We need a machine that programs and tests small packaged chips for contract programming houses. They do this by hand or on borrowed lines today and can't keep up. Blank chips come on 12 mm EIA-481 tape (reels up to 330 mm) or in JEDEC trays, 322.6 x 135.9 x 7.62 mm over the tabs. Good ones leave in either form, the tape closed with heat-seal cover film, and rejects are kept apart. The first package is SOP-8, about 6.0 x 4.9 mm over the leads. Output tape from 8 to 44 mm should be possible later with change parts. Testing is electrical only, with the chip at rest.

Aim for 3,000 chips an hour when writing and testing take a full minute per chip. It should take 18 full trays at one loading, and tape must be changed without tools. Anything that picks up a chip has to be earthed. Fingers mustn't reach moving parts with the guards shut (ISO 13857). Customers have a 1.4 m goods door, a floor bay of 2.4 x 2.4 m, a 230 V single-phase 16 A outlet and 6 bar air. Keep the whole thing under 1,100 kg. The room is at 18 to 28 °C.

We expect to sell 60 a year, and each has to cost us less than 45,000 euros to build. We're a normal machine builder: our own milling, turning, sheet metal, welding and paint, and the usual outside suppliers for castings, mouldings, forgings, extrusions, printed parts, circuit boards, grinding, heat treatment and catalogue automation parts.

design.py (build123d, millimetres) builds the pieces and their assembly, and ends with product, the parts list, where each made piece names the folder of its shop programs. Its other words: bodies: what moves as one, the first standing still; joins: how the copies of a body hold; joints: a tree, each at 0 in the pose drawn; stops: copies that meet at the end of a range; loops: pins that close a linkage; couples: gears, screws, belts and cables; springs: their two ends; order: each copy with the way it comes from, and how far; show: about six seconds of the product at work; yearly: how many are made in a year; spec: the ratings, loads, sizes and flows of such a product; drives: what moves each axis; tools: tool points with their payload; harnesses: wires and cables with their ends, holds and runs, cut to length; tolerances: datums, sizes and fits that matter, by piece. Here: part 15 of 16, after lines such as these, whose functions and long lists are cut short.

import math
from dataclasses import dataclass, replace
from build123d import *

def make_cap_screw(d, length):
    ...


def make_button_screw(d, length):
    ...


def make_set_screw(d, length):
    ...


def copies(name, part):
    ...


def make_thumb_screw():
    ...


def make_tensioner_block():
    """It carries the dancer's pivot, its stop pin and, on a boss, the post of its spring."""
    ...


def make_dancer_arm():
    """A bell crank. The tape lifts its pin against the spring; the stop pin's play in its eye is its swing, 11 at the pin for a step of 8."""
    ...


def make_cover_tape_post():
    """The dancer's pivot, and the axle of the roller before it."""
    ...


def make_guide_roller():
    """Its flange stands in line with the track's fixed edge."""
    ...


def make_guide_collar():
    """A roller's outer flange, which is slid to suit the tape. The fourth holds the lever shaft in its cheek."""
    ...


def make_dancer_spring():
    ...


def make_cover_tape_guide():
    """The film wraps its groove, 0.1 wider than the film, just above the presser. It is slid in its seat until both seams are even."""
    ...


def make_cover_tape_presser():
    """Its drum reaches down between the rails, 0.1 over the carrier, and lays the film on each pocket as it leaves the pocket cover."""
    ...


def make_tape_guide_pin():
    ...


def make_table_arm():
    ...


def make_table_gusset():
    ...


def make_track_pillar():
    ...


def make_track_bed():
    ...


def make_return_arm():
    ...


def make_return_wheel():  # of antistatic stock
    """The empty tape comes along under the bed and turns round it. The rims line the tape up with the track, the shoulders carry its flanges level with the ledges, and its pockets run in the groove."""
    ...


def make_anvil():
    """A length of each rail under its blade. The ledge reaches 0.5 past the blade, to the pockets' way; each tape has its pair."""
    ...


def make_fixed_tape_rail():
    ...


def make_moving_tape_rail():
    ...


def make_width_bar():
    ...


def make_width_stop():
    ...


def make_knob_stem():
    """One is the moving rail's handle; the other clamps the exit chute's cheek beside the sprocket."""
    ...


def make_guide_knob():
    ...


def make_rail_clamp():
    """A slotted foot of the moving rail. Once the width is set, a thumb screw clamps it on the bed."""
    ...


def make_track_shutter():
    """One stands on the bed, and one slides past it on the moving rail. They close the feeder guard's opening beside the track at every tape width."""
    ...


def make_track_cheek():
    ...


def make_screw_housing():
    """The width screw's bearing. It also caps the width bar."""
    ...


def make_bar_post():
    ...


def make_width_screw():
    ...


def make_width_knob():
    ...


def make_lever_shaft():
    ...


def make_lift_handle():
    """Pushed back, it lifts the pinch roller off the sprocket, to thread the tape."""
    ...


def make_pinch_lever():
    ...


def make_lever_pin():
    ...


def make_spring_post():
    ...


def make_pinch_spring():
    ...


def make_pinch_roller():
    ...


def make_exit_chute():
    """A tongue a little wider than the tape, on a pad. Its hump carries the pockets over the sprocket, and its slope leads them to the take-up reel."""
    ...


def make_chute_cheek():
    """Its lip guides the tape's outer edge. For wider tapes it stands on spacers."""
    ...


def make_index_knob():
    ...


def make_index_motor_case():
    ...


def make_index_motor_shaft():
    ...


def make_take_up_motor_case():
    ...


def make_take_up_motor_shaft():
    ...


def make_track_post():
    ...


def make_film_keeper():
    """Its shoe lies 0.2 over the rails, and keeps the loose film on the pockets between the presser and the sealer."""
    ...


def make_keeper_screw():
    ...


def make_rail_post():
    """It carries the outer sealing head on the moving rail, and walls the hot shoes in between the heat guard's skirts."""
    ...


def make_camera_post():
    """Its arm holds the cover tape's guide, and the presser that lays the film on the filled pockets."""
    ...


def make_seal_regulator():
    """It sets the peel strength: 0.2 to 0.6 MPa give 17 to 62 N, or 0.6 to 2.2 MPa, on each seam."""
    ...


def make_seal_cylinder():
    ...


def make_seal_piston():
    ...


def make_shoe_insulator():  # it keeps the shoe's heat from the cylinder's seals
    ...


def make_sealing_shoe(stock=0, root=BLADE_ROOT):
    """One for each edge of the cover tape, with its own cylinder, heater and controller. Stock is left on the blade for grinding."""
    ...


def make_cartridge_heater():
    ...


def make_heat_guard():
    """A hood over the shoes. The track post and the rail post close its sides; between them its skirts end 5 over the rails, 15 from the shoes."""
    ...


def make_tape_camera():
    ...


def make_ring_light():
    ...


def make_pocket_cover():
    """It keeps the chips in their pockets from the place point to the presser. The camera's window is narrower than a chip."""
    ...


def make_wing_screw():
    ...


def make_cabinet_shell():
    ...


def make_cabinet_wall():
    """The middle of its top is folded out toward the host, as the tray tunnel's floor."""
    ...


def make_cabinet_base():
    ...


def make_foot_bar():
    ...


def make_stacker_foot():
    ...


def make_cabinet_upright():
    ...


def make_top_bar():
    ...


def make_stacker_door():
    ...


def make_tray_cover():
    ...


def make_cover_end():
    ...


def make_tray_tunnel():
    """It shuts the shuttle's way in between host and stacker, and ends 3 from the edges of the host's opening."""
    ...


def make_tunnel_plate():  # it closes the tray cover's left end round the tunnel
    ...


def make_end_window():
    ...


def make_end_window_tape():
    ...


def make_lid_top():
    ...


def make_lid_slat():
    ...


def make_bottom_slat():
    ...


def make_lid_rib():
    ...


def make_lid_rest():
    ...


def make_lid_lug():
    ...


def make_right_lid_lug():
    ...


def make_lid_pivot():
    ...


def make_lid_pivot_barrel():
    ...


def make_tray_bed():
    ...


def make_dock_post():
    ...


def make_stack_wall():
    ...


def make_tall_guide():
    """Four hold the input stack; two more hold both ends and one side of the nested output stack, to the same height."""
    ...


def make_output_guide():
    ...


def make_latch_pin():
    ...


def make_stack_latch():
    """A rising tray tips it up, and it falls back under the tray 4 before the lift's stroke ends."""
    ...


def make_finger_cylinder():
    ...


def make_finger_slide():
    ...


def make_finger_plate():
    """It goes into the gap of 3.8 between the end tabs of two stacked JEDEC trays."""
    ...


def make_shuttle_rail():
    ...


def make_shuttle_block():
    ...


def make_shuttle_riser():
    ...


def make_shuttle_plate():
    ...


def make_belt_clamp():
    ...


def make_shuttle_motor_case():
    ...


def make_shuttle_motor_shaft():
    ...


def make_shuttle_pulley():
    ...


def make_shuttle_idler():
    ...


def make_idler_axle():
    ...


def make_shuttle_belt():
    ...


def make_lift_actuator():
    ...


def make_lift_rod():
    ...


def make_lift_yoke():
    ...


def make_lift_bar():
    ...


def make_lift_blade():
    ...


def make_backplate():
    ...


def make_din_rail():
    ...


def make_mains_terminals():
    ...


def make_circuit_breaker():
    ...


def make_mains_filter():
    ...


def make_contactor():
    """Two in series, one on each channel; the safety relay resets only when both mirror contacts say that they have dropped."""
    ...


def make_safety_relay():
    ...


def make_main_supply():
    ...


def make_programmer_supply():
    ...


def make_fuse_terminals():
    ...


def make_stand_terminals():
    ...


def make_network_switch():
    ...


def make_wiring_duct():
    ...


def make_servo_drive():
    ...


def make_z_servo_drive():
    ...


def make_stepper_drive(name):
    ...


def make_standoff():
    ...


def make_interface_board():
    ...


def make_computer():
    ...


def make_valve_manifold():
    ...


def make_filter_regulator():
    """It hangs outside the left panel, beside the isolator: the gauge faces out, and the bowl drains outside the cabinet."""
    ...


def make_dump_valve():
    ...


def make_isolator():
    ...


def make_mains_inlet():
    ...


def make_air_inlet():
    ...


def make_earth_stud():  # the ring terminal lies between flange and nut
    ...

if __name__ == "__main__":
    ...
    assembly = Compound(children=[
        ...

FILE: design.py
        *copies("Thumb screw", make_thumb_screw()),  # Thumb screw
        *copies("Tensioner block", make_tensioner_block()),  # Tensioner block
        *copies("Dancer arm", make_dancer_arm()),  # Dancer arm
        *copies("Guide roller", make_guide_roller()),  # Guide roller
        *copies("Guide collar", make_guide_collar()),  # Guide collar
        *copies("Dancer spring", make_dancer_spring()),  # Dancer spring
        *copies("Cover tape post", make_cover_tape_post()),  # Cover tape post
        *copies("Cover tape guide", make_cover_tape_guide()),  # Cover tape guide
        *copies("Cover tape presser", make_cover_tape_presser()),  # Cover tape presser
        *copies("Tape guide pin", make_tape_guide_pin()),  # Tape guide pin
        *copies("Table arm", make_table_arm()),  # Table arm
        *copies("Table gusset", make_table_gusset()),  # Table gusset
        *copies("Track pillar", make_track_pillar()),  # Track pillar
        *copies("Track bed", make_track_bed()),  # Track bed
        *copies("Return arm", make_return_arm()),  # Return arm
        *copies("Return wheel", make_return_wheel()),  # Return wheel
        *copies("Anvil", make_anvil()),  # Anvil
        *copies("Fixed tape rail", make_fixed_tape_rail()),  # Fixed tape rail
        *copies("Moving tape rail", make_moving_tape_rail()),  # Moving tape rail
        *copies("Width bar", make_width_bar()),  # Width bar
        *copies("Width stop", make_width_stop()),  # Width stop
        *copies("Knob stem", make_knob_stem()),  # Knob stem
        *copies("Guide knob", make_guide_knob()),  # Guide knob
        *copies("Rail clamp", make_rail_clamp()),  # Rail clamp
        *copies("Track shutter", make_track_shutter()),  # Track shutter
        *copies("Track cheek", make_track_cheek()),  # Track cheek
        *copies("Screw housing", make_screw_housing()),  # Screw housing
        *copies("Bar post", make_bar_post()),  # Bar post
        *copies("Width screw", make_width_screw()),  # Width screw
        *copies("Width knob", make_width_knob()),  # Width knob
        *copies("Lever shaft", make_lever_shaft()),  # Lever shaft
        *copies("Lift handle", make_lift_handle()),  # Lift handle
        *copies("Pinch lever", make_pinch_lever()),  # Pinch lever
        *copies("Lever pin", make_lever_pin()),  # Lever pin
        *copies("Spring post", make_spring_post()),  # Spring post
        *copies("Pinch spring", make_pinch_spring()),  # Pinch spring
        *copies("Pinch roller", make_pinch_roller()),  # Pinch roller
        *copies("Exit chute", make_exit_chute()),  # Exit chute
        *copies("Chute cheek", make_chute_cheek()),  # Chute cheek
        *copies("Index knob", make_index_knob()),  # Index knob
        *copies("Index motor case", make_index_motor_case()),  # Index motor case
        *copies("Index motor shaft", make_index_motor_shaft()),  # Index motor shaft
        *copies("Take-up motor case", make_take_up_motor_case()),  # Take-up motor case
        *copies("Take-up motor shaft", make_take_up_motor_shaft()),  # Take-up motor shaft
        *copies("Track post", make_track_post()),  # Track post
        *copies("Film keeper", make_film_keeper()),  # Film keeper
        *copies("Keeper screw", make_keeper_screw()),  # Keeper screw
        *copies("Rail post", make_rail_post()),  # Rail post
        *copies("Camera post", make_camera_post()),  # Camera post
        *copies("Seal regulator", make_seal_regulator()),  # Seal regulator
        *copies("Seal cylinder", make_seal_cylinder()),  # Seal cylinder
        *copies("Seal piston", make_seal_piston()),  # Seal piston
        *copies("Shoe insulator", make_shoe_insulator()),  # Shoe insulator
        *copies("Sealing shoe", make_sealing_shoe()),  # Sealing shoe
        *copies("Cartridge heater", make_cartridge_heater()),  # Cartridge heater
        *copies("Heat guard", make_heat_guard()),  # Heat guard
        *copies("Tape camera", make_tape_camera()),  # Tape camera
        *copies("Ring light", make_ring_light()),  # Ring light
        *copies("Pocket cover", make_pocket_cover()),  # Pocket cover
        *copies("Wing screw", make_wing_screw()),  # Wing screw
        *copies("Cabinet shell", make_cabinet_shell()),  # Cabinet shell
        *copies("Cabinet wall", make_cabinet_wall()),  # Cabinet wall
        *copies("Cabinet base", make_cabinet_base()),  # Cabinet base
        *copies("Foot bar", make_foot_bar()),  # Foot bar
        *copies("Stacker foot", make_stacker_foot()),  # Stacker foot
        *copies("Cabinet upright", make_cabinet_upright()),  # Cabinet upright
        *copies("Top bar", make_top_bar()),  # Top bar
        *copies("Stacker door", make_stacker_door()),  # Stacker door
        *copies("Tray cover", make_tray_cover()),  # Tray cover
        *copies("Cover end", make_cover_end()),  # Cover end
        *copies("Tray tunnel", make_tray_tunnel()),  # Tray tunnel
        *copies("Tunnel plate", make_tunnel_plate()),  # Tunnel plate
        *copies("End window", make_end_window()),  # End window
        *copies("End window tape", make_end_window_tape()),  # End window tape
        *copies("Lid top", make_lid_top()),  # Lid top
        *copies("Lid slat", make_lid_slat()),  # Lid slat
        *copies("Bottom slat", make_bottom_slat()),  # Bottom slat
        *copies("Lid rib", make_lid_rib()),  # Lid rib
        *copies("Lid rest", make_lid_rest()),  # Lid rest
        *copies("Lid lug", make_lid_lug()),  # Lid lug
        *copies("Right lid lug", make_right_lid_lug()),  # Right lid lug
        *copies("Lid pivot", make_lid_pivot()),  # Lid pivot
        *copies("Lid pivot barrel", make_lid_pivot_barrel()),  # Lid pivot barrel
        *copies("Tray bed", make_tray_bed()),  # Tray bed
        *copies("Dock post", make_dock_post()),  # Dock post
        *copies("Stack wall", make_stack_wall()),  # Stack wall
        *copies("Tall guide", make_tall_guide()),  # Tall guide
        *copies("Output guide", make_output_guide()),  # Output guide
        *copies("Latch pin", make_latch_pin()),  # Latch pin
        *copies("Stack latch", make_stack_latch()),  # Stack latch
        *copies("Finger cylinder", make_finger_cylinder()),  # Finger cylinder
        *copies("Finger slide", make_finger_slide()),  # Finger slide
        *copies("Finger plate", make_finger_plate()),  # Finger plate
        *copies("Shuttle rail", make_shuttle_rail()),  # Shuttle rail
        *copies("Shuttle block", make_shuttle_block()),  # Shuttle block
        *copies("Shuttle riser", make_shuttle_riser()),  # Shuttle riser
        *copies("Shuttle plate", make_shuttle_plate()),  # Shuttle plate
        *copies("Belt clamp", make_belt_clamp()),  # Belt clamp
        *copies("Shuttle motor case", make_shuttle_motor_case()),  # Shuttle motor case
        *copies("Shuttle motor shaft", make_shuttle_motor_shaft()),  # Shuttle motor shaft
        *copies("Shuttle pulley", make_shuttle_pulley()),  # Shuttle pulley
        *copies("Shuttle idler", make_shuttle_idler()),  # Shuttle idler
        *copies("Idler axle", make_idler_axle()),  # Idler axle
        *copies("Shuttle belt", make_shuttle_belt()),  # Shuttle belt
        *copies("Lift actuator", make_lift_actuator()),  # Lift actuator
        *copies("Lift rod", make_lift_rod()),  # Lift rod
        *copies("Lift yoke", make_lift_yoke()),  # Lift yoke
        *copies("Lift bar", make_lift_bar()),  # Lift bar
        *copies("Lift blade", make_lift_blade()),  # Lift blade
        *copies("Backplate", make_backplate()),  # Backplate
        *copies("DIN rail", make_din_rail()),  # DIN rail
        *copies("Mains terminals", make_mains_terminals()),  # Mains terminals
        *copies("Circuit breaker", make_circuit_breaker()),  # Circuit breaker
        *copies("Mains filter", make_mains_filter()),  # Mains filter
        *copies("Contactor", make_contactor()),  # Contactor
        *copies("Safety relay", make_safety_relay()),  # Safety relay
        *copies("Main supply", make_main_supply()),  # Main supply
        *copies("Programmer supply", make_programmer_supply()),  # Programmer supply
        *copies("Fuse terminals", make_fuse_terminals()),  # Fuse terminals
        *copies("Stand terminals", make_stand_terminals()),  # Stand terminals
        *copies("Network switch", make_network_switch()),  # Network switch
        *copies("Wiring duct", make_wiring_duct()),  # Wiring duct
        *copies("Servo drive", make_servo_drive()),  # Servo drive
        *copies("Z servo drive", make_z_servo_drive()),  # Z servo drive
        *copies("Turn drive", make_stepper_drive("Turn drive")),  # Turn drive
        *copies("Stacker drive", make_stepper_drive("Stacker drive")),  # Stacker drive
        *copies("Stand drive", make_stepper_drive("Stand drive")),  # Stand drive
        *copies("Standoff", make_standoff()),  # Standoff
        *copies("Interface board", make_interface_board()),  # Interface board
        *copies("Computer", make_computer()),  # Computer
        *copies("Valve manifold", make_valve_manifold()),  # Valve manifold
        *copies("Filter regulator", make_filter_regulator()),  # Filter regulator
        *copies("Dump valve", make_dump_valve()),  # Dump valve
        *copies("Isolator", make_isolator()),  # Isolator
        *copies("Mains inlet", make_mains_inlet()),  # Mains inlet
        *copies("Air inlet", make_air_inlet()),  # Air inlet
        *copies("Earth stud", make_earth_stud()),  # Earth stud
        *copies("Button screw M3x6", make_button_screw(3, 6)),  # Button screw M3x6
        *copies("Button screw M4x8", make_button_screw(4, 8)),  # Button screw M4x8
        *copies("Button screw M4x10", make_button_screw(4, 10)),  # Button screw M4x10
        *copies("Button screw M5x12", make_button_screw(5, 12)),  # Button screw M5x12
        *copies("Button screw M5x20", make_button_screw(5, 20)),  # Button screw M5x20
        *copies("Cap screw M2x12", make_cap_screw(2, 12)),  # Cap screw M2x12
        *copies("Cap screw M3x8", make_cap_screw(3, 8)),  # Cap screw M3x8
        *copies("Cap screw M3x12", make_cap_screw(3, 12)),  # Cap screw M3x12
        *copies("Cap screw M3x16", make_cap_screw(3, 16)),  # Cap screw M3x16
        *copies("Cap screw M4x12", make_cap_screw(4, 12)),  # Cap screw M4x12
        *copies("Cap screw M4x16", make_cap_screw(4, 16)),  # Cap screw M4x16
        *copies("Cap screw M4x20", make_cap_screw(4, 20)),  # Cap screw M4x20
        *copies("Cap screw M4x60", make_cap_screw(4, 60)),  # Cap screw M4x60
        *copies("Cap screw M5x12", make_cap_screw(5, 12)),  # Cap screw M5x12
        *copies("Cap screw M5x16", make_cap_screw(5, 16)),  # Cap screw M5x16
        *copies("Cap screw M5x20", make_cap_screw(5, 20)),  # Cap screw M5x20
        *copies("Cap screw M5x40", make_cap_screw(5, 40)),  # Cap screw M5x40
        *copies("Cap screw M6x30", make_cap_screw(6, 30)),  # Cap screw M6x30
        *copies("Cap screw M8x30", make_cap_screw(8, 30)),  # Cap screw M8x30
        *copies("Cap screw M8x110", make_cap_screw(8, 110)),  # Cap screw M8x110
        *copies("Cap screw M10x20", make_cap_screw(10, 20)),  # Cap screw M10x20
        *copies("Set screw M3x5", make_set_screw(3, 5)),  # Set screw M3x5
        *copies("Set screw M4x5", make_set_screw(4, 5)),  # Set screw M4x5
    ])
